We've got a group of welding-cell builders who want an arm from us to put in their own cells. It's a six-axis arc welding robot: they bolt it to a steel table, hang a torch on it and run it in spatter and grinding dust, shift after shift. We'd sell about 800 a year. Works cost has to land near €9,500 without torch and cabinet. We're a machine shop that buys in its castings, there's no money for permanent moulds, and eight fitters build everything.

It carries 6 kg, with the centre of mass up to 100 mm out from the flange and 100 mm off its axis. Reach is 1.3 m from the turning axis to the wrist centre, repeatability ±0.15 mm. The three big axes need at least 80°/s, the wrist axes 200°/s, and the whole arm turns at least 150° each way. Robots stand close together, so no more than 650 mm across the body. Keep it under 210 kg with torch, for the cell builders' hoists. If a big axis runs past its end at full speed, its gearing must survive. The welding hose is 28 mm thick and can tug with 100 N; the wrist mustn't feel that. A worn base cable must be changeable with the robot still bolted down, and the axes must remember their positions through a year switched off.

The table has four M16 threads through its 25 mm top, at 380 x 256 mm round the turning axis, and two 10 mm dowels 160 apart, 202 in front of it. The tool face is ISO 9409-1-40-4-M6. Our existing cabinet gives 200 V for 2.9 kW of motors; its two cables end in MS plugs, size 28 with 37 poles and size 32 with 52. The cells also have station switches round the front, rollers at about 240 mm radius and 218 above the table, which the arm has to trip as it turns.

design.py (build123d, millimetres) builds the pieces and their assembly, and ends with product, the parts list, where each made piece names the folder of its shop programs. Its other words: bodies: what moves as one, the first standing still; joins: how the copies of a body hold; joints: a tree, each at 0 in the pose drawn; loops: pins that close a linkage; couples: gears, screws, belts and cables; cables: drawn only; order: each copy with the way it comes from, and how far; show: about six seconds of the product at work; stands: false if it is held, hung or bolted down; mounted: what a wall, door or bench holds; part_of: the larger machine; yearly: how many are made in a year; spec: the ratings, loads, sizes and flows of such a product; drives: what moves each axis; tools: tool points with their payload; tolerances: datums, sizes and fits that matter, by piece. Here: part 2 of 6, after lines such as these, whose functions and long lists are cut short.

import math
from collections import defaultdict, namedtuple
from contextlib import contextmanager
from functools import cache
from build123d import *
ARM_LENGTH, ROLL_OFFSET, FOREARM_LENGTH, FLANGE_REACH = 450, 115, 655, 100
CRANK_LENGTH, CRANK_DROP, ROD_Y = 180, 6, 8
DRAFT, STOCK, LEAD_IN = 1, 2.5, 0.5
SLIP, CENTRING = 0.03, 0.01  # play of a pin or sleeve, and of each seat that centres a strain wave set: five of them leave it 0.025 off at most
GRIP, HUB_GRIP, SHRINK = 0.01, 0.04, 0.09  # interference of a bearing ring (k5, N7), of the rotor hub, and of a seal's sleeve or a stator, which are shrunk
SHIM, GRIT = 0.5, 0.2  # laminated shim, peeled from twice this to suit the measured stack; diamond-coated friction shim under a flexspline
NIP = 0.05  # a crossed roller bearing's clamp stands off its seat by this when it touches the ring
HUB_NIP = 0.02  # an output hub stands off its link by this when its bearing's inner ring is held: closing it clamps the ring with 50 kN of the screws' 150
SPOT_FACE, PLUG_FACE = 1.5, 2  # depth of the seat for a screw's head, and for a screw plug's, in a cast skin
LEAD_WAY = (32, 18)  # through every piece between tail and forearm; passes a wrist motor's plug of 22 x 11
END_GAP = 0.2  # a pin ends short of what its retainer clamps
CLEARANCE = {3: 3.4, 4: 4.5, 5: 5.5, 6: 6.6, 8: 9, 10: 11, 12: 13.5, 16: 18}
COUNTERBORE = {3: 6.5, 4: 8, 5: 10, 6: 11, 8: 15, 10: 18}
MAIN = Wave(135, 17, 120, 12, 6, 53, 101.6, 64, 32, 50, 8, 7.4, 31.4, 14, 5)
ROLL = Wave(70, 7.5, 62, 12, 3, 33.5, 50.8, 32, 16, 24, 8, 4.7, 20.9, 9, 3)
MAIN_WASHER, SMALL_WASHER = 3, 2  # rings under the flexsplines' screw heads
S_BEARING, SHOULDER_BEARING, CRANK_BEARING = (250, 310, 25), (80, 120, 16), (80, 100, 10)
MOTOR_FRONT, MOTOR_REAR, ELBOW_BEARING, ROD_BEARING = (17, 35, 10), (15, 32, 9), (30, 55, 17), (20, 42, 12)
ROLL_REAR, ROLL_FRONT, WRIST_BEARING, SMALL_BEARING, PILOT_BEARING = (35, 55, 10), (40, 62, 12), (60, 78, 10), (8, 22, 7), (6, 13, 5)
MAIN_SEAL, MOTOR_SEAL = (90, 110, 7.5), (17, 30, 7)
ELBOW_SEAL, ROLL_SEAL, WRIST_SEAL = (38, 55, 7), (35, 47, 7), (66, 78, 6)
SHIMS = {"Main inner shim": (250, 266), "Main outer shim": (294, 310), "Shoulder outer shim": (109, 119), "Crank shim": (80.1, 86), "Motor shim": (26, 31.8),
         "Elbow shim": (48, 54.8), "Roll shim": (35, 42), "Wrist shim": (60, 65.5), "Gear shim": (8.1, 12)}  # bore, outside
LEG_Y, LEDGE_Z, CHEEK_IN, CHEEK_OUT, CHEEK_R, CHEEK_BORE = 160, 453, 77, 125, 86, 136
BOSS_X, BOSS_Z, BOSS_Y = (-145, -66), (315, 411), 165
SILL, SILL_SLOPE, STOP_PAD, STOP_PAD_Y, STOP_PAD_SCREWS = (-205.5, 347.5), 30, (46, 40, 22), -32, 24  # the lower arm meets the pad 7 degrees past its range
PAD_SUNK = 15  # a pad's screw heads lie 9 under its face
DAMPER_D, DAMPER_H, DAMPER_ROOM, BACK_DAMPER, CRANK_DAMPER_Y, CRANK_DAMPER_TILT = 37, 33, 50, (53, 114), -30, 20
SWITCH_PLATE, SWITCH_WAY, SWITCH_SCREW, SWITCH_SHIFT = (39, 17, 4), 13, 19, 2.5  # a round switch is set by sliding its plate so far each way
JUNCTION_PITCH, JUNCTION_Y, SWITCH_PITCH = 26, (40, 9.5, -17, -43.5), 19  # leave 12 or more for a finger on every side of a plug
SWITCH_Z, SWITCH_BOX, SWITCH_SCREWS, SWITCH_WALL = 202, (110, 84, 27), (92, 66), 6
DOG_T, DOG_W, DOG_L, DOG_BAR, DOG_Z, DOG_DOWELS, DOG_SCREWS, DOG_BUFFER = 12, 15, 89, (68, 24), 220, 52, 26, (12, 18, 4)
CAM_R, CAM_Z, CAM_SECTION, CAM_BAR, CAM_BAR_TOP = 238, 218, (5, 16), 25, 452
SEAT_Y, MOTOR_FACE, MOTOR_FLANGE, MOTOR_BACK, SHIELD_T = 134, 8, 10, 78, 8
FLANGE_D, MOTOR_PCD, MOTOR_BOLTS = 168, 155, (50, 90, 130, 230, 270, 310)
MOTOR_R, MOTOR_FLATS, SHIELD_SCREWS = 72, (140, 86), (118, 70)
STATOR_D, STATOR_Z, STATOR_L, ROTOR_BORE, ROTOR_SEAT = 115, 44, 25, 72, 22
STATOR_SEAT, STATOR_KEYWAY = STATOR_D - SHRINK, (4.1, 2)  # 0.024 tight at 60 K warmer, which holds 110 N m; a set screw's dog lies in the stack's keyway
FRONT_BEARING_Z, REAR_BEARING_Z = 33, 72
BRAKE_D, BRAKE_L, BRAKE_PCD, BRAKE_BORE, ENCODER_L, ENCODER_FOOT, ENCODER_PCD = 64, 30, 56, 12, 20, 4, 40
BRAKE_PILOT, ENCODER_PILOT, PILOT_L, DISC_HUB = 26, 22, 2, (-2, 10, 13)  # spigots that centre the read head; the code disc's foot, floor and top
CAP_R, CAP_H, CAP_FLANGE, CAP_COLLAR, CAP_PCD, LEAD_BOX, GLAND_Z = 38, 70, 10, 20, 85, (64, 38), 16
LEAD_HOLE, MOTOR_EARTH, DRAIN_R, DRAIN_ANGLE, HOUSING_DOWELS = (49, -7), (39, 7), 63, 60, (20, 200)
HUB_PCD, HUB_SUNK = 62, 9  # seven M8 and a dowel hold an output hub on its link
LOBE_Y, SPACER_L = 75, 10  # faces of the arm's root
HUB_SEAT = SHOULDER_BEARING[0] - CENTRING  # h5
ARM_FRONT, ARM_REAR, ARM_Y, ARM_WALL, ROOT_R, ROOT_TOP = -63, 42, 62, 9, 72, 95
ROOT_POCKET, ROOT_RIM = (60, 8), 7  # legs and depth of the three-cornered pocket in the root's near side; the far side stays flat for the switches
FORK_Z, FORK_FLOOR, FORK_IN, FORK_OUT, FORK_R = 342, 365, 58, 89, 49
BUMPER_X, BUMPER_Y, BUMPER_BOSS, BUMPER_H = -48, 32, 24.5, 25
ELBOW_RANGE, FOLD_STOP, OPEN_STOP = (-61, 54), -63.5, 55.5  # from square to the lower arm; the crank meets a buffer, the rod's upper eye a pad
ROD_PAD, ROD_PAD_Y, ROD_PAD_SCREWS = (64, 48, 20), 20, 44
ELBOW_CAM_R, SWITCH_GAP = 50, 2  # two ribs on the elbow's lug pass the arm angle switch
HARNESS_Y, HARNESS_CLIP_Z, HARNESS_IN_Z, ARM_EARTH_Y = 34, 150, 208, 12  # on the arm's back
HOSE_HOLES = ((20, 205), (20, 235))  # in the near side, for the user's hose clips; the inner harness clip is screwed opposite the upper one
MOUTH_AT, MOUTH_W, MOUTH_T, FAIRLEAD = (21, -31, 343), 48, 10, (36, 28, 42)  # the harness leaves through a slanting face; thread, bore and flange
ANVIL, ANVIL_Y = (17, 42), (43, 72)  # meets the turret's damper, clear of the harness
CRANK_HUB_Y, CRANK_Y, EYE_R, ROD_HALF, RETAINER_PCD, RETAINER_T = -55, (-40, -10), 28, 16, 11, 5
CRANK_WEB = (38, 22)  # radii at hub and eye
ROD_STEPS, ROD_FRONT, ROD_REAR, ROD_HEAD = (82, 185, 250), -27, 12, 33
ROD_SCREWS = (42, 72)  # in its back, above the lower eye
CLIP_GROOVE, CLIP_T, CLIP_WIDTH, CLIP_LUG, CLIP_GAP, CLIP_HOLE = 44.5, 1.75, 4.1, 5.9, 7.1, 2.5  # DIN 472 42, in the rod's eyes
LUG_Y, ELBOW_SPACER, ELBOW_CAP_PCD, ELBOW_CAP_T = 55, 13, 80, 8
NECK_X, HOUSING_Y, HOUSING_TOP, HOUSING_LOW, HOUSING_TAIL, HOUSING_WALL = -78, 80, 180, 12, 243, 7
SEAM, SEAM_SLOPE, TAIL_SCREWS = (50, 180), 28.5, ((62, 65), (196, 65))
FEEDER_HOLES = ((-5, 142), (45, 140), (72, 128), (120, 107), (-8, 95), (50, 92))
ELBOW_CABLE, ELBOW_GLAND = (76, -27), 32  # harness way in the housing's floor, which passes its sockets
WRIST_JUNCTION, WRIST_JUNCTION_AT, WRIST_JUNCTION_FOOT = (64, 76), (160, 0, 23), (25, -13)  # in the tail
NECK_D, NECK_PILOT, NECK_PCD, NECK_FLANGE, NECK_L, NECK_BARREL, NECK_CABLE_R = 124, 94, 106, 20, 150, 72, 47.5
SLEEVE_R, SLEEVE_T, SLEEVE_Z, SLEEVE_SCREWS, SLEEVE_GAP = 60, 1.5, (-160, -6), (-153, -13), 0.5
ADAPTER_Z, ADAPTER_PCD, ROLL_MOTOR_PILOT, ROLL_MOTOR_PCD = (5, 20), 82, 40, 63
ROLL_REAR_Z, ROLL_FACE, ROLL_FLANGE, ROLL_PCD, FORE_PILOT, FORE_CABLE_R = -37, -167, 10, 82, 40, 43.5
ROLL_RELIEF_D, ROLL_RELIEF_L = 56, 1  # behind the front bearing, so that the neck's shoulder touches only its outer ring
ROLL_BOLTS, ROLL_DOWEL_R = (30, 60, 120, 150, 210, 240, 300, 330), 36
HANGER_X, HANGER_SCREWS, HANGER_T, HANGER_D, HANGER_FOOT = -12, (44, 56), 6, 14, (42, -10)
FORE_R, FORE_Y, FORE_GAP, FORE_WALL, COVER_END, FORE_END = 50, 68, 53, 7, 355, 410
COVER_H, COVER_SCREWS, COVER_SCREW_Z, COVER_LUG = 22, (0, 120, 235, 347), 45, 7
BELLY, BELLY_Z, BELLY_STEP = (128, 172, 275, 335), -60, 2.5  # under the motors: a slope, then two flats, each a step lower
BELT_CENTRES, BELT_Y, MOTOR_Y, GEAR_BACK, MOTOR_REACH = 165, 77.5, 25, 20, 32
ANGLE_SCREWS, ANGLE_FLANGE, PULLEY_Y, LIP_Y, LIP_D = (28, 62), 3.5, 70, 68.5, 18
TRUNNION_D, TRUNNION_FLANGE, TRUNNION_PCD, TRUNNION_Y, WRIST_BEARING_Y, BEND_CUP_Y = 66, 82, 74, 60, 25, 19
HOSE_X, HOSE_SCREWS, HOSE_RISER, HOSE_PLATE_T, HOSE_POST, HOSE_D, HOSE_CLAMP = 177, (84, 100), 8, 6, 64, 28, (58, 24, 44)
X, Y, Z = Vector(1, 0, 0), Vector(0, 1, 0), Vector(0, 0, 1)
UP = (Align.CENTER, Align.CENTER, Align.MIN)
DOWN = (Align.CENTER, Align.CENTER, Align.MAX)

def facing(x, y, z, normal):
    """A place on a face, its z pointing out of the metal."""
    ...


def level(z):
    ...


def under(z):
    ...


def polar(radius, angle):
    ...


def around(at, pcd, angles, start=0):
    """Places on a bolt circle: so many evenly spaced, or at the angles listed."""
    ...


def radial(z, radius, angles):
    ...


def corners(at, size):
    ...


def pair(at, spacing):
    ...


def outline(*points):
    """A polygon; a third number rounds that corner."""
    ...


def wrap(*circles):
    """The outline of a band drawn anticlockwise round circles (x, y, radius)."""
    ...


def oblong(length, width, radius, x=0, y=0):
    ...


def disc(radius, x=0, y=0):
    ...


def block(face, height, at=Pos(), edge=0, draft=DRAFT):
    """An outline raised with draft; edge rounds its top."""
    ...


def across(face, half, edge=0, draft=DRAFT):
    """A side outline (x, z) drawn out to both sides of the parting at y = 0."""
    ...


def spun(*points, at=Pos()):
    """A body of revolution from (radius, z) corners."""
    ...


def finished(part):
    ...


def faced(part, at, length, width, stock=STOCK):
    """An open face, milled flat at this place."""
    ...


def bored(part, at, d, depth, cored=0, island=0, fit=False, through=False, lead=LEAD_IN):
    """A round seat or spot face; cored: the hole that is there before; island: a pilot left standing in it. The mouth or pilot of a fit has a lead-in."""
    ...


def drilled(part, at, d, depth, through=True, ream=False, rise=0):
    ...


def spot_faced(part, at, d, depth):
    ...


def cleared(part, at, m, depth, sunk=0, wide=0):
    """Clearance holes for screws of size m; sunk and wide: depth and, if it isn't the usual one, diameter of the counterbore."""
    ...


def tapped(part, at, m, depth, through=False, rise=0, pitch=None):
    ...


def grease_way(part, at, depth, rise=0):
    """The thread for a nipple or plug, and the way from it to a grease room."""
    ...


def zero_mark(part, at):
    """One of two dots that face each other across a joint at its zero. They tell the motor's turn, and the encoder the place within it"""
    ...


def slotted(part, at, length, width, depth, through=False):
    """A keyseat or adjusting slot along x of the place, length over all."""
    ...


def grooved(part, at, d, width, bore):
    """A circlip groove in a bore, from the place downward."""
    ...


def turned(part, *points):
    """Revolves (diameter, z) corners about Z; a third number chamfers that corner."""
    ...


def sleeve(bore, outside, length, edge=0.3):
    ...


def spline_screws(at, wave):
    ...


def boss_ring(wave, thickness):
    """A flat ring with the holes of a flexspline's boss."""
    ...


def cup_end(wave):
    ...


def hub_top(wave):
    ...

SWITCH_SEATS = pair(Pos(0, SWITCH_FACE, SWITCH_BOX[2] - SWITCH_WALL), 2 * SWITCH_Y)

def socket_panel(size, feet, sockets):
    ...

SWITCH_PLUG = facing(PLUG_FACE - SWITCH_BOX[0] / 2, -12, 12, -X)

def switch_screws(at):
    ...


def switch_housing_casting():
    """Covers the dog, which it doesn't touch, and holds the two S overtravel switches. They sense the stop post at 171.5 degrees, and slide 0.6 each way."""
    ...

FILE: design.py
@cache
def make_switch_housing():
    with BuildPart() as part:
        add(switch_housing_casting())
        faced(part, under(0), SWITCH_BOX[0] + 2, SWITCH_BOX[1] + 2)
        cleared(part, corners(level(SWITCH_BOX[2]), SWITCH_SCREWS), 6, SWITCH_BOX[2], sunk=6.5)
        slotted(part, [at for seat in SWITCH_SEATS for at in switch_screws(seat)], 8, CLEARANCE[3], SWITCH_WALL, through=True)
        spot_faced(part, SWITCH_PLUG * level(PLUG_FACE), 21, PLUG_FACE)
        tapped(part, SWITCH_PLUG, 12, 18, through=True, pitch=1.5)
    return finished(part)


@cache
def make_stop_dog():
    """A buffer on its tongue meets the post at 174 degrees. The tongue springs back from 2.7 kN. A run at full speed (130 J) bends it at 4 to 5.6 kN,
    which puts 1050 N m at most on the reducer, and ends by 182; the dog alone is then renewed. It is under the switch housing"""
    x, y = DOG_BAR[0] / 2, DOG_BAR[1] / 2
    half = [(x, y, 3), (x, -y, 3), (DOG_W / 2, -y, 6), (DOG_W / 2, -DOG_L, 1)]
    with BuildPart() as part:
        extrude(outline(*half, *[(-u, v, r) for u, v, r in half[::-1]]), DOG_T)
        drilled(part, pair(level(DOG_T), DOG_DOWELS), 10 + SLIP, DOG_T, ream=True)
        cleared(part, pair(level(DOG_T), DOG_SCREWS), 6, DOG_T)
    return finished(part)


@cache
def make_dog_buffer():
    """One is bonded to each side of the dog."""
    with BuildPart() as part:
        add(block(oblong(*DOG_BUFFER[:2], 2), DOG_BUFFER[2], edge=1.2, draft=10))
    return part.part


def stop_pad(size, screws):
    with BuildPart() as part:
        add(block(oblong(*size[:2], 4), size[2], edge=2, draft=2))
        with Locations(pair(level(size[2]), screws)):
            CounterBoreHole(CLEARANCE[6] / 2, 7, PAD_SUNK)
    return part.part


@cache
def make_stop_pad():
    return stop_pad(STOP_PAD, STOP_PAD_SCREWS)


CAM_BAR_LOW = CAM_Z + CAM_SECTION[1] / 2
CAM_SWEEP = 53  # degrees each side of the front


@cache
def make_cam_bar():
    with BuildPart() as part:
        Box(CAM_BAR, CAM_BAR, CAM_BAR_TOP - CAM_BAR_LOW, align=UP)
        cleared(part, [facing(0, -CAM_BAR / 2, z - CAM_BAR_LOW, -Y) for z in BOSS_Z], 10, CAM_BAR, sunk=11)
    return finished(part)


@cache
def make_cam_strip():
    """Works the cell's station switches."""
    with BuildPart() as part:
        with BuildSketch(Plane.XZ.rotated((0, 0, 180 - CAM_SWEEP))):
            with Locations((CAM_R, 0)):
                Rectangle(*CAM_SECTION)
        revolve(axis=Axis.Z, revolution_arc=2 * CAM_SWEEP)
    return part.part


# ---------------------------------------------------------------- main drive, three times: S, L and U

def motor_outline(inset=0):
    with BuildSketch() as sketch:
        Circle(MOTOR_R - inset)
        RectangleRounded(MOTOR_FLATS[0] - 2 * inset, MOTOR_FLATS[1] - 2 * inset, 4)
    return sketch.sketch.face()


SHIELD_TOP = MOTOR_BACK + SHIELD_T
DRAIN = Pos(*polar(DRAIN_R, DRAIN_ANGLE))  # spent grease leaves the reducer through the motor's wall
STATOR_SCREW = facing(MOTOR_R, 0, STATOR_Z + STATOR_L / 2, X)


@cache
def motor_housing_casting():
    low, top = MOTOR_FACE - STOCK, MOTOR_BACK + STOCK
    with BuildPart() as part:
        add(block(disc(FLANGE_D / 2), MOTOR_FLANGE + STOCK, level(low)))
        add(block(motor_outline(), top - MOTOR_FACE, level(MOTOR_FACE)))
        add(spun((0, 0), (63, 0), (62, 22.5, 3), (0, 22.5)), mode=Mode.SUBTRACT)
        add(spun((0, FRONT_BEARING_Z + 10), (23, FRONT_BEARING_Z + 10, 2), (25, 34, 3), (54.6, 34, 2), (56, top + 1), (0, top + 1)), mode=Mode.SUBTRACT)
    return part.part


@cache
def make_motor_housing():
    with BuildPart() as part:
        add(motor_housing_casting())
        faced(part, level(MOTOR_BACK), 2 * MOTOR_R, 2 * MOTOR_R)
        bored(part, level(MOTOR_BACK), STATOR_SEAT, MOTOR_BACK - STATOR_Z, cored=108, fit=True)
        bored(part, level(STATOR_Z), STATOR_D - 2, 8.5, island=64)  # 1.8 of air round the end winding
        drilled(part, level(MOTOR_BACK) * DRAIN, 5, MOTOR_BACK - 24)
        bored(part, level(FRONT_BEARING_Z + 10), MOTOR_SEAL[1], 21, fit=True, through=True, lead=0)
        bored(part, level(FRONT_BEARING_Z + 10), MOTOR_FRONT[1] - GRIP, 10, cored=MOTOR_SEAL[1], fit=True)
        tapped(part, corners(level(MOTOR_BACK), SHIELD_SCREWS), 5, 12)
        faced(part, under(MOTOR_FACE), FLANGE_D + 2, FLANGE_D + 2)
        bored(part, under(MOTOR_FACE), MAIN.od + CENTRING, 9.5, cored=123, fit=True)
        bored(part, under(MOTOR_FACE + 9.5), 131.5, 7.5)
        cleared(part, around(under(MOTOR_FACE), MOTOR_PCD, MOTOR_BOLTS), 6, MOTOR_FLANGE)
        tapped(part, STATOR_SCREW, 6, MOTOR_R - STATOR_D / 2 + 0.5, through=True)
    return finished(part)


@cache
def end_shield_casting():
    with BuildPart() as part:
        add(block(motor_outline(1.2), SHIELD_T + 2 * STOCK + 2, level(MOTOR_BACK - 2 - STOCK)))
        add(block(disc(22), 7, under(MOTOR_BACK - 3), draft=5))
    return part.part


@cache
def make_end_shield():
    with BuildPart() as part:
        add(end_shield_casting())
        faced(part, level(SHIELD_TOP), 2 * MOTOR_R, 2 * MOTOR_R)
        cleared(part, corners(level(SHIELD_TOP), SHIELD_SCREWS), 5, SHIELD_T + 2 + STOCK)
        tapped(part, around(level(SHIELD_TOP), CAP_PCD, 4, 45), 3, 5.5)
        tapped(part, around(level(SHIELD_TOP), BRAKE_PCD, 3, 60), 3, 6)
        drilled(part, Pos(*LEAD_HOLE, SHIELD_TOP), 10, SHIELD_T + 2 + STOCK)
        tapped(part, Pos(*MOTOR_EARTH, SHIELD_TOP), 5, SHIELD_T, through=True)
        tapped(part, level(SHIELD_TOP) * DRAIN, 6, SHIELD_T, through=True)
        drilled(part, level(SHIELD_TOP), 24, SHIELD_T + 10)
        faced(part, under(REAR_BEARING_Z - 1), 46, 46, stock=3)
        bored(part, under(MOTOR_BACK - 2 - STOCK), 170, STOCK, island=45)
        bored(part, under(MOTOR_BACK - 2), 170, 2, island=STATOR_SEAT - CENTRING, fit=True)
        bored(part, under(MOTOR_BACK - 2), 110.5, 2, island=45)
        bored(part, under(REAR_BEARING_Z - 1), MOTOR_REAR[1] - GRIP, MOTOR_REAR[2] + 1 + SHIM, cored=24, fit=True)
        bored(part, under(REAR_BEARING_Z + MOTOR_REAR[2] + SHIM), BRAKE_PILOT, SHIELD_TOP - REAR_BEARING_Z - MOTOR_REAR[2] - SHIM, cored=24, fit=True, through=True, lead=0)
    return finished(part)


def cap_outline(inset):
    with BuildSketch() as sketch:
        Circle(CAP_R - inset)
        with Locations((LEAD_BOX[0] / 2, 0)):
            RectangleRounded(LEAD_BOX[0] - 2 * inset, LEAD_BOX[1] - 2 * inset, 7 - inset)
        fillet(sketch.vertices().filter_by(lambda v: abs(math.hypot(v.X, v.Y) - CAP_R + inset) < 0.01 and abs(v.Y) > 1), 3 + inset)
    return sketch.sketch.face()


CAP_GLAND = facing(LEAD_BOX[0], 0, GLAND_Z, X)


@cache
def motor_cap_casting():
    with BuildPart() as part:
        add(block(cap_outline(0), CAP_H + STOCK, level(-STOCK), edge=2))
        add(block(disc(CAP_PCD / 2 + 4), CAP_FLANGE + STOCK, level(-STOCK), edge=1))
        add(block(disc(CAP_R + 1.5), CAP_COLLAR, edge=0.8))
        add(block(cap_outline(4), CAP_H - 4 + STOCK, level(-STOCK), edge=1.5), mode=Mode.SUBTRACT)
    return part.part


@cache
def make_motor_cap():
    with BuildPart() as part:
        add(motor_cap_casting())
        faced(part, under(0) * Pos(9, 0), 114, 96)
        cleared(part, around(under(0), CAP_PCD, 4, 45), 3, CAP_FLANGE)
        tapped(part, CAP_GLAND, 16, 5, through=True, pitch=1.5)
    return finished(part)


WAVE_KEY, BRAKE_KEY = (5, 18, 12), (4, 14, SHIELD_TOP + 11)  # width, length, place along the shaft


def keyseat(shaft, key):
    return Plane((0, shaft / 2, key[2]), x_dir=Z, z_dir=Y).location


@cache
def make_motor_shaft():
    rotor_end, brake_end, end = STATOR_Z + STATOR_L, SHIELD_TOP + BRAKE_L + DISC_HUB[0], SHIELD_TOP + BRAKE_L + DISC_HUB[1] - END_GAP
    wave, front, rotor, rear, brake, encoder = MAIN.shaft - SLIP, MOTOR_FRONT[0] + GRIP, ROTOR_SEAT + HUB_GRIP, MOTOR_REAR[0] + GRIP, BRAKE_BORE - SLIP, 8 - CENTRING
    with BuildPart() as part:
        turned(part, (0, 0.5), (wave, 0.5, 0.5), (wave, hub_top(MAIN)), (front, hub_top(MAIN), 0.5), (front, FRONT_BEARING_Z + 10), (25, FRONT_BEARING_Z + 10),
               (25, STATOR_Z + 1), (rotor, STATOR_Z + 1), (rotor, rotor_end, 0.5), (19, rotor_end), (19, REAR_BEARING_Z), (rear, REAR_BEARING_Z), (rear, REAR_BEARING_Z + 11, 0.5),
               (brake, REAR_BEARING_Z + 11), (brake, brake_end, 0.5), (encoder, brake_end), (encoder, end, 0.5), (0, end))
        for shaft, key in ((MAIN.shaft, WAVE_KEY), (BRAKE_BORE, BRAKE_KEY)):
            slotted(part, keyseat(shaft, key), key[1], key[0], key[0] / 2 + 0.5)
        tapped(part, under(0.5), 5, 11)
        tapped(part, level(end), 3, 9)
    return finished(part)


@cache
def make_rotor_hub():
    return sleeve(ROTOR_SEAT, ROTOR_BORE - 0.05, STATOR_L - 1, 0.5)


@cache
def make_flexspline_washer():
    return boss_ring(MAIN, MAIN_WASHER)


SHOULDER_CLAMP_Y = LOBE_Y + SPACER_L + SHOULDER_BEARING[2] + SHIM
ORING_Z = CHEEK_OUT - 6 - SEAT_Y
REDUCER_NIPPLE = facing(FLANGE_D / 2 + 1, 0, -4, X)


@cache
def make_reducer_housing():
    """Seats the circular spline and clamps the shoulder bearing's outer ring in the cheek."""
    face, end, pilot, spline = CHEEK_OUT + NIP - SEAT_Y, SHOULDER_CLAMP_Y - SEAT_Y, CHEEK_BORE - CENTRING, MAIN.od + CENTRING
    with BuildPart() as part:
        turned(part, (104, end, 0.5), (119, end, 0.5), (119, face - 12), (pilot, face - 12, 1), (pilot, ORING_Z - 1.7), (132, ORING_Z - 1.7), (132, ORING_Z + 1.7),
               (pilot, ORING_Z + 1.7),
               (pilot, face), (FLANGE_D + 2, face, 0.5), (FLANGE_D + 2, MOTOR_FACE, 1), (spline, MOTOR_FACE, 0.5), (spline, 0), (104, 0, 0.5))
        tapped(part, spline_screws(Pos(), MAIN), 6, 15)
        grease_way(part, REDUCER_NIPPLE, 34)
        cleared(part, around(level(MOTOR_FACE), MOTOR_PCD, MOTOR_BOLTS), 6, MOTOR_FACE - face)
        drilled(part, around(level(MOTOR_FACE), MOTOR_PCD, HOUSING_DOWELS), 6 + SLIP, MOTOR_FACE - face, ream=True)
    return finished(part)


HUB_FACE = SEAT_Y + cup_end(MAIN) - GRIT


def hub_holes(at):
    """The dowel's place, then the screws'."""
    dowel, *bolts = around(at, HUB_PCD, MAIN.boss_count, 180 / MAIN.boss_count)
    return dowel, bolts


def output_hub(link_y):
    """Joins a flexspline to its link, whose face is z = 0. Its screws clamp the shoulder bearing's inner ring between the collar and the spacers that stand on that face."""
    collar, top, pilot = SHOULDER_CLAMP_Y - SHIM - link_y, HUB_FACE - link_y, MAIN.bore - CENTRING
    dowel, bolts = hub_holes(level(top))
    with BuildPart() as part:
        turned(part, (20, -4, 0.5), (pilot, -4, 0.5), (pilot, HUB_NIP), (HUB_SEAT, HUB_NIP, 0.8), (HUB_SEAT, collar), (90, collar), (90, top, 0.5), (pilot, top),
               (pilot, top + 3, 0.5), (20, top + 3, 0.5))
        tapped(part, around(level(top), MAIN.boss_pcd, MAIN.boss_count), 6, 16)
        cleared(part, bolts, 8, top, sunk=HUB_SUNK, wide=14)
        drilled(part, dowel, 10 - 2 * GRIP, top, ream=True)
    return finished(part)


def hub_seat(part, at):
    """The link's side of the joint with an output hub."""
    dowel, bolts = hub_holes(at)
    bored(part, at, MAIN.bore, 5, fit=True)
    tapped(part, bolts, 8, 16)
    drilled(part, dowel, 10 + SLIP, 14, through=False, ream=True)


@cache
def make_arm_hub():
    return output_hub(LOBE_Y)


@cache
def make_crank_hub():
    return output_hub(-CRANK_HUB_Y)


@cache
def make_hub_spacer():
    """The hardened track of a main seal; at the shoulder its ends are ground to give the hub its nip. The seal comes over the long chamfer."""
    with BuildPart() as part:
        turned(part, (HUB_SEAT - SHRINK, 0, 0.5), (MAIN_SEAL[0], 0, 0.5), (MAIN_SEAL[0], SPACER_L, 2), (HUB_SEAT - SHRINK, SPACER_L, 0.5))
    return finished(part)


@cache
def make_crank_spacer():
    """Takes the clamping force from the crank to the inner ring of the arm's second bearing; the arm's bore holds it until the hub is in.
    The shim on its end takes up what the widths of the two bearings stray, and so sets the hub's nip."""
    (bore, ring), length = SHIMS["Crank shim"], LOBE_Y - CRANK_BEARING[2] - SHIM + CRANK_HUB_Y
    with BuildPart() as part:
        turned(part, (bore, 0, 0.3), (92.5, 0, 0.5), (92.5, length - 2, 0.5), (ring, length - 2), (ring, length), (bore, length, 0.5))
    return finished(part)


# ---------------------------------------------------------------- lower arm, crank and rod

def flank(y, x=0, z=0):
    return facing(x, y, z, Y * math.copysign(1, y))


def rod_relief(inset):
    """The rod lies in it when the elbow is open"""
    side = outline((58 - inset, -80), (58 - inset, 10), (ARM_REAR + 1 - inset, 88), (ARM_REAR + 1 - inset, ROOT_TOP + 5), (100, ROOT_TOP + 5), (100, -80))
    return across(side, ROD_HALF + 2 + inset, draft=0).moved(Pos(0, ROD_Y))


def arm_room(inset):
    with BuildPart() as part:
        add(across(outline((ARM_FRONT + inset, 40, 6), (ARM_REAR - inset, 40, 6), (ARM_REAR - inset, FORK_FLOOR - 1.6 * inset, 6),
                           (ARM_FRONT + inset, FORK_FLOOR - 1.6 * inset, 6)), ARM_Y - inset, edge=4))
        add(block(disc(ROOT_R - 1.4 * inset), LOBE_Y - 2.6 * inset - CRANK_Y[1], facing(0, CRANK_Y[1], 0, Y), edge=4))
        add(rod_relief(inset), mode=Mode.SUBTRACT)
        add(block(oblong(ROD_PAD[0] + 2 * inset, ROD_PAD[1] + 2 * inset, 8), inset + 3, ROD_PAD_SEAT * under(0), edge=3, draft=0), mode=Mode.SUBTRACT)
    return part.part


BUMPER_SEATS = [Pos(BUMPER_X, s * BUMPER_Y, FORK_FLOOR + BUMPER_BOSS) for s in (1, -1)]  # the elbow's lug meets the buffers 4 degrees past its range
FOLD_SEAT = Pos(0, sum(CRANK_Y) / 2) * Rot(0, FOLD_STOP + CRANK_DROP + 5, 0) * Pos(150, 0, CRANK_WEB[0] + BUMPER_H) * under(0)  # square to the crank's edge; 4.3 kN at peak torque
OPEN_EYE = polar(CRANK_LENGTH, -OPEN_STOP - CRANK_DROP)
ROD_PAD_SEAT = facing(OPEN_EYE[0] - EYE_R + 1 - ROD_PAD[2], ROD_PAD_Y, ARM_LENGTH + OPEN_EYE[1], X)
CLIP_SEAT = facing(ARM_REAR + 1.5, HARNESS_Y + 16, HARNESS_CLIP_Z, X)
INNER_CLIP_SEAT = facing(HOSE_HOLES[1][0], ARM_Y - ARM_WALL, HOSE_HOLES[1][1], -Y) * Rot(0, 0, 45)
ARM_EARTH = facing(ARM_REAR + 3, ARM_EARTH_Y, HARNESS_CLIP_Z, X) * Rot(0, 0, -90)
ARM_SWITCH_SEAT = level(FORK_FLOOR) * Rot(0, 0, 180)
MOUTH = facing(*MOUTH_AT, (X + Z).normalized())

@cache
def lower_arm_casting():
    with BuildPart() as part:
        add(across(wrap((0, ARM_LENGTH, FORK_R), (ARM_FRONT + 30, FORK_Z + 15, 30), (ARM_FRONT + 5, 50, 5), (ARM_REAR - 5, 50, 5)), FORK_OUT - 2, edge=3))
        waist = outline((ARM_Y, 0), (ARM_Y, FORK_Z - 14, 12), (FORK_OUT + 2, FORK_Z + 3), (FORK_OUT + 2, 520), (-FORK_OUT - 2, 520), (-FORK_OUT - 2, FORK_Z + 3),
                        (-ARM_Y, FORK_Z - 14, 12), (-ARM_Y, 0))
        add(block(waist, 200, Plane.YZ.offset(-100).location, draft=0), mode=Mode.INTERSECT)
        add(across(wrap((0, 0, ROOT_R + 1), (ARM_REAR, ROOT_TOP - 4, 5), (4 - ROOT_R, ROOT_TOP - 4, 5)), LOBE_Y - 1.5, edge=2))
        add(across(oblong(10, 60, 0, ROOT_R + 5), LOBE_Y, draft=-DRAFT), mode=Mode.SUBTRACT)  # flat for the vises
        for side in (1, -1):
            add(block(disc(60), 4 + STOCK, flank(side * (LOBE_Y - 4))))
            add(block(disc(FORK_R - 3), 4 + STOCK, flank(side * (FORK_OUT - 4), z=ARM_LENGTH)))
        add(across(outline((-90, FORK_FLOOR), (90, FORK_FLOOR), (90, 520), (-90, 520)), FORK_IN, edge=4, draft=0), mode=Mode.SUBTRACT)
        add([block(disc(12.5), BUMPER_BOSS + 2, at * level(-BUMPER_BOSS - 2), draft=0) for at in BUMPER_SEATS])
        add([block(disc(8), 5, at * under(0), draft=0) for at in (CLIP_SEAT, ARM_EARTH)])
        add(block(oblong(2 * ANVIL[0], ANVIL[1], 4, ARM_REAR, -BACK_DAMPER[1]), ANVIL_Y[1] - ANVIL_Y[0], flank(ANVIL_Y[0]), draft=0))
        (leg, depth), x, z = ROOT_POCKET, ROOT_RIM - ROOT_R, ROOT_TOP - ROOT_RIM
        add(block(outline((x, z, 3), (x, z - leg, 3), (x + leg, z, 3)), depth + 4, Plane.XZ.offset(LOBE_Y - 1.5 - depth).location, draft=-3), mode=Mode.SUBTRACT)
        add(rod_relief(0), mode=Mode.SUBTRACT)
        add(arm_room(ARM_WALL) - block(oblong(110, MOUTH_W + 2 * ARM_WALL, 0), 50, MOUTH * level(-MOUTH_T), draft=0), mode=Mode.SUBTRACT)
        add(block(oblong(36, 28, 6, 4), 17, FOLD_SEAT * under(0), edge=3, draft=0) & across(oblong(100, 400, 0), ARM_Y, draft=0))
        slot = Plane.XZ.offset(-CRANK_Y[1] - 3).location  # the crank swings in it
        end = [(p.X, p.Z) for p in ((FOLD_SEAT * Pos(u, 0)).position for u in (-24, 26))]
        add(block(outline((-90, 2), (-56, 2), (-40, 44), (0, 74), *end, (95, end[1][1]), (95, -90), (-90, -90)), CRANK_Y[1] - CRANK_Y[0] + 7, slot, draft=0), mode=Mode.SUBTRACT)
        add(block(wrap((0, 0, 54), (-90, -9, 11), (-90, -90, 1), (95, -90, 1), (95, 30, 1)), CRANK_Y[1] - CRANK_HUB_Y + 5, slot, draft=0), mode=Mode.SUBTRACT)
        add(block(oblong(40, 80, 12, HARNESS_Y - 4, HARNESS_IN_Z), 24, Plane.YZ.offset(ARM_REAR - 16).location, draft=0), mode=Mode.SUBTRACT)  # harness goes in
        add(block(oblong(80, MOUTH_W, 0), 40, MOUTH, draft=0), mode=Mode.SUBTRACT)  # and comes out
        add(block(disc(FAIRLEAD[0] / 2 - 3), MOUTH_T + 2, MOUTH * under(1), draft=0), mode=Mode.SUBTRACT)
        add(block(oblong(ROD_PAD[0] + 4, ROD_PAD[1] + 4, 6), 12, ROD_PAD_SEAT, draft=-5), mode=Mode.SUBTRACT)
        with Locations(flank(-LOBE_Y - 9)):
            Cylinder(44, 32, align=DOWN, mode=Mode.SUBTRACT)
        with Locations(flank(1, z=ARM_LENGTH)):
            Cylinder(ELBOW_BEARING[1] / 2 - STOCK, 3 * FORK_OUT, mode=Mode.SUBTRACT)
    return part.part


@cache
def make_lower_arm():
    with BuildPart() as part:
        add(lower_arm_casting())
        for side in (1, -1):
            faced(part, flank(side * LOBE_Y), 126, 124, stock=STOCK + (FORK_OUT - LOBE_Y) * (side > 0))  # on one side with the sprue's stub
            elbow = flank(side * FORK_OUT, z=ARM_LENGTH)
            bored(part, elbow * level(STOCK), 2 * FORK_R, STOCK, cored=ELBOW_BEARING[1] - 2 * STOCK)
            bored(part, elbow, ELBOW_BEARING[1] - GRIP, FORK_OUT - FORK_IN, cored=ELBOW_BEARING[1] - 2 * STOCK, fit=True, through=True)
            tapped(part, around(elbow, ELBOW_CAP_PCD, 3, -90 * side), 5, 11)
        tapped(part, [flank(-ARM_Y, *at) for at in HOSE_HOLES], 6, ARM_WALL, through=True)
        cleared(part, flank(ARM_Y, *HOSE_HOLES[1]), 6, ARM_WALL)
        tapped(part, flank(2 - FORK_OUT, 0, ARM_LENGTH - 58), 6, 8)  # for a hose clip too
        hub_seat(part, flank(LOBE_Y))
        bored(part, flank(-LOBE_Y), CRANK_BEARING[1] + CENTRING, CRANK_BEARING[2] + 0.5, cored=88, fit=True)  # the outer ring floats
        bored(part, flank(CRANK_BEARING[2] + 0.5 - LOBE_Y), 94, 7.5, cored=88, through=True)
        tapped(part, BUMPER_SEATS + [FOLD_SEAT], 6, 12)
        tapped(part, pair(ROD_PAD_SEAT, ROD_PAD_SCREWS) + [CLIP_SEAT], 6, ARM_WALL + 4, through=True)
        zero_mark(part, [facing(-ROOT_R, LOBE_Y - 8, 0, -X), facing(-FORK_R, FORK_IN + 6, ARM_LENGTH, -X)])
        drilled(part, ARM_SWITCH_SEAT, SWITCH_WAY, 22)
        tapped(part, ARM_SWITCH_SEAT * Pos(SWITCH_SCREW, 0), 5, 9)
        tapped(part, ARM_EARTH, 5, ARM_WALL + 4, through=True)
        tapped(part, MOUTH, FAIRLEAD[0], MOUTH_T, through=True, pitch=1.5)
    return finished(part)


@cache
def make_rod_pad():
    return stop_pad(ROD_PAD, ROD_PAD_SCREWS)


PIN_D = ROD_BEARING[0]
PIN_SEAT = PIN_D + GRIP  # tight in the lever and in both bearings
PIN_GAP = 2 + ROD_HALF - ROD_BEARING[2]  # from a lever's face to the rod's bearings
LEVER_T = CRANK_Y[1] - CRANK_Y[0]


@cache
def crank_casting():
    back = Plane.XZ.offset(-CRANK_Y[1] - STOCK).location
    with BuildPart() as part:
        add(block(wrap((0, 0, CRANK_WEB[0]), (CRANK_LENGTH, 0, CRANK_WEB[1])), LEVER_T - 3 + STOCK, back, edge=3))
        add(block(disc(48), CRANK_Y[1] - CRANK_HUB_Y + 2 * STOCK, back))
        add(block(disc(EYE_R - 2, CRANK_LENGTH), LEVER_T + 2 * STOCK, back))
    return part.part


@cache
def make_crank():
    with BuildPart() as part:
        add(crank_casting())
        faced(part, facing(CRANK_LENGTH / 2 - 11, CRANK_Y[1], 0, Y), CRANK_LENGTH + 78, 100)
        faced(part, flank(CRANK_HUB_Y), 98, 98)
        faced(part, flank(CRANK_Y[0], CRANK_LENGTH), 2 * EYE_R, 2 * EYE_R)
        hub_seat(part, flank(CRANK_HUB_Y))
        drilled(part, flank(CRANK_Y[0], CRANK_LENGTH), PIN_D - GRIP, LEVER_T, ream=True)
    return finished(part)


ROD_SCREW_SEATS = [facing(ROD_HEAD / 2 - SPOT_FACE, 0, z, X) for z in ROD_SCREWS]


@cache
def link_rod_casting():
    with BuildPart() as part:
        head, step, taper = ROD_STEPS
        add(across(oblong(2 * ROD_REAR + 1, step + 10, 3, -1, step / 2 + 5), 10, edge=2))
        add(across(oblong(ROD_HEAD, head, 4, y=head / 2), ROD_HALF - 2, edge=2))
        add(across(outline((ROD_REAR, step, 4), (ROD_REAR, ARM_LENGTH), (-19, ARM_LENGTH), (ROD_FRONT, ARM_LENGTH - 40, 20), (ROD_FRONT, taper, 20), (-17, step, 4)), ROD_HALF - 2, edge=2))
        for z in (0, ARM_LENGTH):
            add(across((disc(EYE_R, y=z) & oblong(2 * EYE_R - 2, 3 * EYE_R, 0, y=z)).face(), ROD_HALF + STOCK))  # flats for the vises
    return part.part


@cache
def make_link_rod():
    with BuildPart() as part:
        add(link_rod_casting())
        for side in (1, -1):
            faced(part, [flank(side * ROD_HALF, z=z) for z in (0, ARM_LENGTH)], 2 * EYE_R + 2, 2 * EYE_R + 2)
        eyes = [flank(-ROD_HALF, z=z) for z in (0, ARM_LENGTH)]
        bored(part, eyes, 36, 2 * ROD_HALF, through=True)
        bored(part, eyes, ROD_BEARING[1] - 2 * GRIP, ROD_HALF + ROD_BEARING[2], cored=36, fit=True)
        grooved(part, [eye * level(ROD_BEARING[2] - ROD_HALF + CLIP_T + 0.1) for eye in eyes], CLIP_GROOVE, CLIP_T + 0.1, ROD_BEARING[1])  # DIN 472 42
        tapped(part, flank(2 - ROD_HALF, ROD_FRONT + 10, ARM_LENGTH - 50), 8, 14)
        spot_faced(part, [at * level(SPOT_FACE) for at in ROD_SCREW_SEATS], COUNTERBORE[5], SPOT_FACE)
        tapped(part, ROD_SCREW_SEATS, 5, 10)
    return finished(part)


PIN_L = LEVER_T + PIN_GAP + 2 * ROD_BEARING[2]


@cache
def make_rod_pin():
    with BuildPart() as part:
        turned(part, (0, END_GAP), (PIN_SEAT, END_GAP, 0.5), (PIN_SEAT, PIN_L - END_GAP, 0.5), (0, PIN_L - END_GAP))
        for end in (level(PIN_L - END_GAP), under(END_GAP)):
            tapped(part, pair(end, RETAINER_PCD), 4, 11)
    return finished(part)


@cache
def make_pin_retainer():
    """Its neck passes the lugs of the rod's circlip."""
    neck = CLIP_T + 0.75
    with BuildPart() as part:
        turned(part, (0, 0), (26, 0), (26, neck), (34, neck), (34, RETAINER_T + 2, 1), (0, RETAINER_T + 2))
        cleared(part, pair(level(RETAINER_T + 2), RETAINER_PCD), 4, RETAINER_T + 2, sunk=4)
    return finished(part)


@cache
def make_pin_spacer():
    return sleeve(PIN_D + 0.1, 26, PIN_GAP)


ELBOW_END = LUG_Y + ELBOW_SPACER + ELBOW_BEARING[2]
ELBOW_SEAT = ELBOW_BEARING[0] + GRIP  # tight in the lug and in both bearings


@cache
def make_elbow_shaft():
    half = ELBOW_END - END_GAP
    with BuildPart() as part:
        turned(part, (0, -half), (ELBOW_SEAT, -half, 1), (ELBOW_SEAT, half, 1), (0, half))
        for end in (level(half), under(-half)):
            tapped(part, end, 8, 18)
    return finished(part)


@cache
def make_elbow_spacer():
    return sleeve(ELBOW_BEARING[0] + 0.1, ELBOW_SEAL[0], ELBOW_SPACER, 0.5)


@cache
def make_elbow_cap():
    """Its spigot preloads the taper roller bearing through a shim; z = 0 is the fork's face."""
    end, pilot = ELBOW_END + SHIM - FORK_OUT, ELBOW_BEARING[1] - SLIP
    with BuildPart() as part:
        turned(part, (0, 12), (48, 12), (48, end, 0.3), (pilot, end, 0.5), (pilot, 0), (94, 0, 0.5), (94, ELBOW_CAP_T, 1.5), (68, ELBOW_CAP_T), (64, 18, 2), (0, 18))
        cleared(part, around(level(ELBOW_CAP_T), ELBOW_CAP_PCD, 3, 90), 5, ELBOW_CAP_T, sunk=4)
    return finished(part)


# ---------------------------------------------------------------- elbow housing and roll drive

NECK_SEAT = facing(NECK_X, 0, ROLL_OFFSET, -X)
SEAM_FACE = Pos(SEAM[0], 0, SEAM[1]) * Rot(0, SEAM_SLOPE, 0)
TAIL_PLACES = [Pos(x, s * y) for x, y in TAIL_SCREWS for s in (1, -1)]
HANGER_SEAT = Pos(HANGER_X, 0, HOUSING_TOP + 1)
LEVER_PIN = polar(CRANK_LENGTH, -CRANK_DROP)
LEVER_Y = ROD_Y + ROD_HALF + 2
GLAND_SEAT = facing(*ELBOW_CABLE, HOUSING_LOW + 1, -Z)
WRIST_JUNCTION_SEAT, WRIST_JUNCTION_FEET = Pos(WRIST_JUNCTION_AT), [Pos(s * Vector(WRIST_JUNCTION_FOOT)) for s in (1, -1)]
WRIST_SOCKETS = {f"{axis} motor": ("Wrist", Pos(0, k * JUNCTION_PITCH) * Rot(0, 0, 90)) for k, axis in enumerate("TRB", -1)}


def lead_ways(at, radius):
    """The slots for the two wrist motors' leads, one on each side of the roll axis."""
    return [way * Rot(0, 0, 90) for way in pair(at, 2 * radius)]


def housing_body(inset):
    """Flat sides with a crease, an undercut to the narrow belly, and a cone down to the neck."""
    side, top, low = HOUSING_Y - inset, HOUSING_TOP - inset, HOUSING_LOW + inset * 1.3
    half = [(LUG_Y - 3 - inset, low + 1, 5), (LUG_Y + 1 - inset, 52 + inset, 4), (side - 3, 58 + inset, 3), (side, 85), (side, top - 3, 24 - inset)]
    section = outline((0, low), *half, (0, top), *[(-p[0], *p[1:]) for p in half[::-1]])
    front, tail = NECK_X - STOCK + 2.3 * inset, HOUSING_TAIL - inset
    with BuildPart() as part:
        add(block(section, 400, Plane.YZ.offset(-120).location, draft=0))
        add(spun((0, front), (NECK_D / 2 - 1 + inset * 0.35, front), (104, -8 + inset * 1.5), (135, 20), (135, 300), (0, 300), at=facing(0, 0, ROLL_OFFSET, X)), mode=Mode.INTERSECT)
        add(across(outline((-130, 0), (tail - 26, 0), (tail + 1, 60, 10), (tail + 1, 200), (-130, 200)), 90), mode=Mode.INTERSECT)
    return part.part


@cache
def elbow_housing_casting():
    with BuildPart() as part:
        add(housing_body(0))
        add(across(wrap((0, 0, 44), (50, 34, 6), (50, 70, 6), (-56, 70, 6)), LUG_Y - 1.5, edge=3))
        add(across(disc(26), LUG_Y + STOCK))
        for limit, way in zip(ELBOW_RANGE, (-1, 1)):
            sector = outline((0, 0), *[polar(2 * ELBOW_CAM_R, limit - 90 + way * a) for a in (1, 14)])
            add(across((disc(ELBOW_CAM_R) & sector).face(), 8))
        x, z = LEVER_PIN
        add(block(wrap((x, z, EYE_R - 2), (x + 28, 26, 4), (x - 40, 26, 4)), LEVER_T - 4, Plane.XZ.offset(-LEVER_Y - LEVER_T + 2).location, draft=0))
        add(block(disc(20, x, z), LEVER_T + 2 * STOCK, Plane.XZ.offset(-LEVER_Y - LEVER_T - STOCK).location, draft=0))
        add(across(oblong(HANGER_SCREWS[0] + 20, 20, 3, HANGER_X, HOUSING_TOP - 7), HANGER_SCREWS[1] / 2 + 10))
        room = housing_body(HOUSING_WALL)
        room -= [block(disc(12), 24, SEAM_FACE * at * Pos(0, math.copysign(4, at.position.Y), -16), draft=0) for at in TAIL_PLACES]
        room -= across(oblong(HANGER_SCREWS[0] + 20, 30, 4, HANGER_X, HOUSING_TOP + 1), HANGER_SCREWS[1] / 2 + 10)
        room -= [block(disc(7), 6, WRIST_JUNCTION_SEAT * at * under(0), draft=0) for at in WRIST_JUNCTION_FEET]
        room -= across(disc(36), HOUSING_Y)
        room += across(wrap((0, 0, 35), (38, 40, 6), (38, 60, 6), (-44, 60, 6)), LUG_Y - 22, edge=4)  # between the two shaft bosses
        room -= block(oblong(40, 200, 0, 4), 14, SEAM_FACE * level(-HOUSING_WALL), draft=0)  # lip under the cover's front edge
        add(room, mode=Mode.SUBTRACT)
        add(block(oblong(400, 300, 1, 150), 150, SEAM_FACE * level(STOCK), draft=0) & block(oblong(300, 300, 1, SEAM[0] + 140), 300, draft=0), mode=Mode.SUBTRACT)
        with Locations(NECK_SEAT):
            Cylinder(NECK_PILOT / 2 - STOCK, 40, mode=Mode.SUBTRACT)
    return part.part


@cache
def make_elbow_housing():
    with BuildPart() as part:
        add(elbow_housing_casting())
        bored(part, flank(HOUSING_Y + 1), 72, HOUSING_Y + 1 - LUG_Y)  # with the riser's stub
        bored(part, flank(-LUG_Y - STOCK), 56, STOCK)
        bored(part, flank(LUG_Y), ELBOW_BEARING[0] - GRIP, 2 * LUG_Y, fit=True, through=True)
        lever = flank(LEVER_Y + LEVER_T, *LEVER_PIN)
        bored(part, flank(HOUSING_Y + 1, *LEVER_PIN), 64, HOUSING_Y + 1 - LEVER_Y - LEVER_T)
        drilled(part, lever, PIN_D - GRIP, LEVER_T, ream=True)
        bored(part, facing(LEVER_PIN[0], LEVER_Y - STOCK, LEVER_PIN[1], -Y), 44, STOCK, cored=PIN_D)
        zero_mark(part, facing(-44.5, LUG_Y - 9, 0, -X))
        tapped(part, [flank(-HOUSING_Y, x, z) for x, z in FEEDER_HOLES], 6, HOUSING_WALL + 2, through=True)  # for a wire feeder
        faced(part, NECK_SEAT, NECK_D + 4, NECK_D + 4)
        bored(part, NECK_SEAT, NECK_PILOT, 15, cored=NECK_PILOT - 2 * STOCK, fit=True, through=True)
        tapped(part, around(NECK_SEAT, NECK_PCD, 6, 30), 6, 12)
        slotted(part, lead_ways(NECK_SEAT, NECK_CABLE_R), *LEAD_WAY, 15, through=True)
        bored(part, GLAND_SEAT * level(2), ELBOW_GLAND + 13, 2)
        tapped(part, GLAND_SEAT, ELBOW_GLAND, 11, through=True, rise=1, pitch=1.5)
        floor = WRIST_JUNCTION_AT[2] - HOUSING_LOW
        tapped(part, [WRIST_JUNCTION_SEAT * at * under(-floor) for at in WRIST_JUNCTION_FEET], 5, floor, through=True)
        faced(part, HANGER_SEAT, HANGER_SCREWS[0] + 22, HANGER_SCREWS[1] + 22)
        tapped(part, corners(HANGER_SEAT, HANGER_SCREWS), 5, 10)
        faced(part, SEAM_FACE * Pos(108, 0), 240, 2 * HOUSING_Y + 4)
        tapped(part, [SEAM_FACE * at for at in TAIL_PLACES], 5, 11)
    return finished(part)


@cache
def make_wrist_junction():
    return socket_panel(WRIST_JUNCTION, WRIST_JUNCTION_FEET, WRIST_SOCKETS)


def tail_body(inset):
    """The tail cover's hump on the slanting seam: its sides lean in, its back goes on from the housing's top and rounds down at the rear."""
    side = HOUSING_Y - inset
    with BuildPart() as part:
        add(across(outline((-14 + 2.1 * inset, -9), (226 - inset, -9), (190 - inset, 61 - inset, 26 - inset), (120, 61 - inset, 90)), 100, draft=0))
        add(block(outline((side + 1.6, -9), (side - 13, 70), (13 - side, 70), (-side - 1.6, -9)), 300, Plane.YZ.offset(-30).location, draft=0), mode=Mode.INTERSECT)
        fillet([e for e in part.edges() if abs(e.center().Y) > 40 and e.center().Z > -8], 16 - inset)
        add(block(oblong(260, 200, 1, 142 + 2 * inset), 100, level(-STOCK - 0.4 * inset), draft=0), mode=Mode.INTERSECT)
    return part.part


TAIL_LUG = 9


def tail_notches(grow):
    """Room for the screw heads: open to the sides, and at the rear corners."""
    return [(oblong(16 + 30 * rear + 2 * grow, 40 + 2 * grow, 7 + grow, 15 * rear, math.copysign(12, at.position.Y)), at) for at, rear in zip(TAIL_PLACES, (0, 0, 1, 1))]


@cache
def tail_cover_casting():
    with BuildPart() as part:
        add(tail_body(0))
        add(tail_body(5) - [block(face, 90, at * level(-9), draft=-DRAFT) for face, at in tail_notches(5)], mode=Mode.SUBTRACT)
        add([block(face, 70, at * level(TAIL_LUG + 1.5), draft=-DRAFT) for face, at in tail_notches(0)], mode=Mode.SUBTRACT)
    return part.part


@cache
def make_tail_cover():
    with BuildPart() as part:
        add(tail_cover_casting())
        faced(part, under(0) * Pos(115, 0), 216, 2 * HOUSING_Y + 4)
        cleared(part, [under(0) * at for at in TAIL_PLACES], 5, TAIL_LUG + 1.5)
        spot_faced(part, [at * level(TAIL_LUG + 1.5) for at in TAIL_PLACES], 11, 1.5)
    return finished(part)


SLEEVE_ANGLES = (60, 120, 240, 300)
SLEEVE_SEAT = 2 * (SLEEVE_R - SLEEVE_T)
ROLL_NIPPLE, = radial(ROLL_REAR_Z - 3, NECK_BARREL / 2, [90])  # between bearing and seal, under the upper sleeve half
ROLL_DRAIN, = radial(-15, SLEEVE_SEAT / 2, [105])


@cache
def make_neck():
    """Fixed to the housing; carries the roll bearings and the circular spline, whose seat is z = 0."""
    pilot, spline, front_seat, rear_seat, front = NECK_PILOT - 2 * SLIP, ROLL.od + CENTRING, ROLL_FRONT[1] - GRIP, ROLL_REAR[1] - GRIP, ROLL_FRONT[2] - NECK_L
    with BuildPart() as part:
        turned(part, (front_seat, -NECK_L, 0.5), (NECK_BARREL, -NECK_L, 1), (NECK_BARREL, -NECK_FLANGE), (SLEEVE_SEAT, -NECK_FLANGE, 0.5), (SLEEVE_SEAT, SLEEVE_Z[1]),
               (NECK_D, SLEEVE_Z[1], 0.5), (NECK_D, 0, 0.5),
               (pilot, 0), (pilot, ADAPTER_Z[0], 0.5), (spline, ADAPTER_Z[0], 0.5), (spline, 0), (rear_seat, 0, 0.5), (rear_seat, ROLL_REAR_Z), (ROLL_SEAL[1], ROLL_REAR_Z, 0.5),
               (ROLL_SEAL[1], front + ROLL_RELIEF_L), (ROLL_RELIEF_D, front + ROLL_RELIEF_L), (ROLL_RELIEF_D, front), (front_seat, front))
        tapped(part, spline_screws(Pos(), ROLL), 3, 8)
        tapped(part, around(level(ADAPTER_Z[0]), ADAPTER_PCD, 4, 45), 4, 9)
        cleared(part, around(Pos(), NECK_PCD, 6, 30), 6, NECK_FLANGE)
        slotted(part, lead_ways(level(ADAPTER_Z[0]), NECK_CABLE_R), *LEAD_WAY, NECK_FLANGE + ADAPTER_Z[0], through=True)
        drilled(part, around(level(ADAPTER_Z[0]), ROLL_PCD, ROLL_BOLTS), 9, NECK_FLANGE + ADAPTER_Z[0])  # the forearm's screws and their driver pass
        grease_way(part, ROLL_NIPPLE, 13)
        grease_way(part, ROLL_DRAIN, 32)
        tapped(part, radial(SLEEVE_SCREWS[1], SLEEVE_SEAT / 2, SLEEVE_ANGLES), 4, 8)
    return finished(part)


@cache
def make_roll_washer():
    return boss_ring(ROLL, SMALL_WASHER)


@cache
def make_motor_adapter():
    low, top = ADAPTER_Z
    with BuildPart() as part:
        turned(part, (ROLL.od + CENTRING, low, 0.5), (NECK_PILOT - 1, low, 0.5), (NECK_PILOT - 1, top, 0.5), (ROLL_MOTOR_PILOT, top, 0.5), (ROLL_MOTOR_PILOT, 11.5),
               (ROLL.od + CENTRING, 11.5))
        cleared(part, around(level(top), ADAPTER_PCD, 4, 45), 4, top - low)
        tapped(part, around(level(top), ROLL_MOTOR_PCD, 4), 4, 6.2)
        slotted(part, lead_ways(level(top), NECK_CABLE_R), *LEAD_WAY, top - low, through=True)
    return finished(part)


@cache
def make_roll_shaft():
    end, clip, collar = cup_end(ROLL) - GRIT, ROLL_REAR_Z + ROLL_REAR[2] + SHIM, ROLL_FACE + ROLL_FLANGE
    pilot, front, rear = FORE_PILOT - SLIP, ROLL_FRONT[0] + GRIP, ROLL_REAR[0] - CENTRING
    with BuildPart() as part:
        turned(part, (0, end + 2), (0, ROLL_FACE - 4), (pilot, ROLL_FACE - 4, 0.5), (pilot, ROLL_FACE), (ROLL_PCD + 12, ROLL_FACE, 0.5), (ROLL_PCD + 12, collar, 0.5),
               (46, collar), (46, -NECK_L),
               (front, -NECK_L), (front, 16 - NECK_L, 1), (rear, 16 - NECK_L), (rear, clip), (33, clip), (33, clip + 1.6), (rear, clip + 1.6), (rear, end, 0.8),
               (ROLL.bore - CENTRING, end), (ROLL.bore - CENTRING, end + 2, 0.3))
        tapped(part, around(level(end), ROLL.boss_pcd, ROLL.boss_count), 3, 8)
        cleared(part, around(under(ROLL_FACE), ROLL_PCD, ROLL_BOLTS), 5, ROLL_FLANGE)
        drilled(part, Pos(0, ROLL_DOWEL_R) * under(ROLL_FACE), 6 - 2 * GRIP, ROLL_FLANGE, ream=True)
        slotted(part, lead_ways(under(ROLL_FACE), FORE_CABLE_R), *LEAD_WAY, ROLL_FLANGE, through=True)
    return finished(part)


@cache
def make_sleeve_ring():
    with BuildPart() as part:
        turned(part, (ROLL_PCD + 25, ROLL_FACE + 1, 0.5), (NECK_D, ROLL_FACE + 1, 0.5), (NECK_D, SLEEVE_Z[0], 0.5), (SLEEVE_SEAT, SLEEVE_Z[0]),
               (SLEEVE_SEAT, SLEEVE_Z[0] + 14, 0.5), (ROLL_PCD + 25, SLEEVE_Z[0] + 14, 0.5))
        tapped(part, radial(SLEEVE_SCREWS[0], SLEEVE_SEAT / 2, SLEEVE_ANGLES), 4, 5.2, through=True)
    return finished(part)


@cache
def make_sleeve_half():
    """Covers the wrist cables, which wind round the neck."""
    with BuildPart() as part:
        with BuildSketch(Plane.XZ.rotated((0, 0, SLEEVE_GAP))):
            add(outline((SLEEVE_SEAT / 2, SLEEVE_Z[0]), (SLEEVE_R, SLEEVE_Z[0]), (SLEEVE_R, SLEEVE_Z[1]), (SLEEVE_SEAT / 2, SLEEVE_Z[1])))
        revolve(axis=Axis.Z, revolution_arc=180 - 2 * SLEEVE_GAP)
        for z in SLEEVE_SCREWS:
            cleared(part, radial(z, SLEEVE_R, SLEEVE_ANGLES[:2]), 4, 2)
    return finished(part)


# ---------------------------------------------------------------- forearm, from the wrist centre rearward

FORE_SEAT = facing(FORE_END, 0, 0, X)
COVER_PLACES = [Pos(x, s * COVER_SCREW_Z) for x in COVER_SCREWS for s in (1, -1)]
HOSE_SEAT = Pos(HOSE_X, 0, FORE_R)


def fork_gap(inset):
    """The wrist swings 135 degrees each way in it, with 4 to spare."""
    return across(outline((-70, -80), (177 + 1.6 * inset, -80), (74 + 1.4 * inset, 0, 20), (154 + 1.4 * inset, 80), (-70, 80)), FORE_GAP + 3 * inset, draft=0)


def forearm_room(inset):
    with BuildPart() as part:
        add(across(oblong(FORE_END - 2 * inset - 60, 2 * (FORE_R - inset), 6, FORE_END / 2 + 30 - inset), FORE_Y - 1.6 * inset - 4, edge=4))
        add(fork_gap(inset), mode=Mode.SUBTRACT)
    return part.part


@cache
def forearm_casting():
    with BuildPart() as part:
        add(across(wrap((0, 0, FORE_R + 1), (COVER_END - 3, 4 - FORE_R, 5), (COVER_END - 3, FORE_R - 4, 5)), FORE_Y + STOCK))
        add(across(oblong(70, 2 * FORE_R, 4, FORE_END - 40), 58, edge=3))
        add(spun((0, -12), (59.5, -12), (60, 9), (0, 9), at=FORE_SEAT) & across(oblong(14, 140, 0, FORE_END + STOCK - 6), 70))
        slope, front, middle, rear = BELLY
        add(across(outline((slope, -40), (slope, -48), (front, BELLY_Z + BELLY_STEP), (front + 1, BELLY_Z), (middle, BELLY_Z), (middle + 1, BELLY_Z - BELLY_STEP),
                           (rear, BELLY_Z - BELLY_STEP, 3), (rear + 5, -40)), 50))
        add(fork_gap(0), mode=Mode.SUBTRACT)
        add(forearm_room(FORE_WALL), mode=Mode.SUBTRACT)
        add(across(outline((front - 12, -36), (front + 6, BELLY_Z + FORE_WALL, 8), (rear - FORE_WALL, BELLY_Z + FORE_WALL, 6), (rear - 4, -36)), 43, edge=2), mode=Mode.SUBTRACT)
        add(across(oblong(196, 48, 4, BELT_CENTRES + 70), FORE_Y + 9, draft=0), mode=Mode.SUBTRACT)  # the motors go in here
        add(across(disc(TRUNNION_D / 2 - STOCK), FORE_Y + 9, draft=0), mode=Mode.SUBTRACT)
        recesses = (disc(TRUNNION_FLANGE / 2 - STOCK), oblong(66, 72, 8, 106), oblong(134, 72, 8, 277))  # keep the sides as thin as the other walls
        add([block(face, FORE_Y - TRUNNION_Y, flank(side * (FORE_Y + STOCK)) * under(0), edge=2, draft=3) for face in recesses for side in (1, -1)], mode=Mode.SUBTRACT)
    return part.part


@cache
def make_forearm():
    with BuildPart() as part:
        add(forearm_casting())
        for side in (1, -1):
            seat = flank(side * FORE_Y)
            faced(part, seat * Pos((COVER_END - FORE_R) / 2, 0), COVER_END + FORE_R + 8, 2 * FORE_R + 6)
            bored(part, seat, TRUNNION_FLANGE + 0.5, FORE_Y - TRUNNION_Y, cored=TRUNNION_D - 2 * STOCK)
            bored(part, flank(side * TRUNNION_Y), TRUNNION_D, TRUNNION_Y - FORE_GAP, cored=TRUNNION_D - 2 * STOCK, fit=True, through=True)
            tapped(part, around(flank(side * TRUNNION_Y), TRUNNION_PCD, 6), 4, TRUNNION_Y - FORE_GAP, through=True)
            tapped(part, [seat * at for at in COVER_PLACES], 4, 9)
            tapped(part, corners(seat * Pos(BELT_CENTRES, 0), ANGLE_SCREWS), 4, 9)
        faced(part, FORE_SEAT, 124, 124, stock=STOCK + 2)
        bored(part, FORE_SEAT, FORE_PILOT, 5, fit=True)
        tapped(part, around(FORE_SEAT, ROLL_PCD, ROLL_BOLTS), 5, 2 * FORE_WALL + 2, through=True)
        drilled(part, FORE_SEAT * Pos(0, ROLL_DOWEL_R), 6 + SLIP, 7, through=False, ream=True)
        slotted(part, lead_ways(FORE_SEAT, FORE_CABLE_R), *LEAD_WAY, 2 * FORE_WALL + 5, through=True)
        zero_mark(part, [Pos(FORE_END - 5, 0, 60), Pos(0, FORE_GAP + 3, FORE_R)])
        bored(part, corners(HOSE_SEAT * level(1), HOSE_SCREWS), 14, 1)
        tapped(part, corners(HOSE_SEAT, HOSE_SCREWS), 6, FORE_WALL + 3, through=True)
    return finished(part)


def cover_outline(inset):
    with BuildSketch() as sketch:
        add(wrap((0, 0, FORE_R - 0.5 - inset), (COVER_END - 12, 12.5 - FORE_R, 12 - inset), (COVER_END - 12, FORE_R - 12.5, 12 - inset)))
    return sketch.sketch.face()


@cache
def side_cover_casting():
    with BuildPart() as part:
        add(block(cover_outline(0), COVER_H + STOCK, level(-STOCK), edge=9, draft=2))
        add([block(disc(6), COVER_LUG + STOCK, at * level(-STOCK), draft=2) for at in COVER_PLACES])
        room = block(cover_outline(4), COVER_H - 3.5 + STOCK, level(-STOCK), edge=5.5, draft=2)
        add(room - [block(disc(9), 30, at * under(25), draft=2) for at in COVER_PLACES], mode=Mode.SUBTRACT)
    return part.part


@cache
def make_side_cover():
    with BuildPart() as part:
        add(side_cover_casting())
        faced(part, under(0) * Pos((COVER_END - FORE_R) / 2, 0), COVER_END + FORE_R + 4, 2 * FORE_R + 4)
        cleared(part, [at * level(COVER_H) for at in COVER_PLACES], 4, COVER_H, sunk=COVER_H - COVER_LUG, wide=11)
    return finished(part)


SMALL_SHAFT, SMALL_SEAT = SMALL_BEARING[0] - SLIP, SMALL_BEARING[1] + SLIP  # the small bearings are bonded
ANGLE_FACE = FORE_Y - MOTOR_Y
ANGLE_MOTOR = facing(MOTOR_REACH, 0, 0, X)

@cache
def angle_housing_casting():
    """Holds a wrist motor and its bevel pair; z is the cross shaft, the origin the gears' apex"""
    with BuildPart() as part:
        add(block(oblong(MOTOR_REACH + STOCK + 19, 44, 4, (MOTOR_REACH + STOCK - 17) / 2), ANGLE_FACE + 21, under(ANGLE_FACE)))
        add(block(oblong(MOTOR_REACH + STOCK + 24.2, 72, 4, (MOTOR_REACH + STOCK - 21.8) / 2), ANGLE_FLANGE + 2 * STOCK, under(ANGLE_FACE + ANGLE_FLANGE + STOCK)))
    return part.part
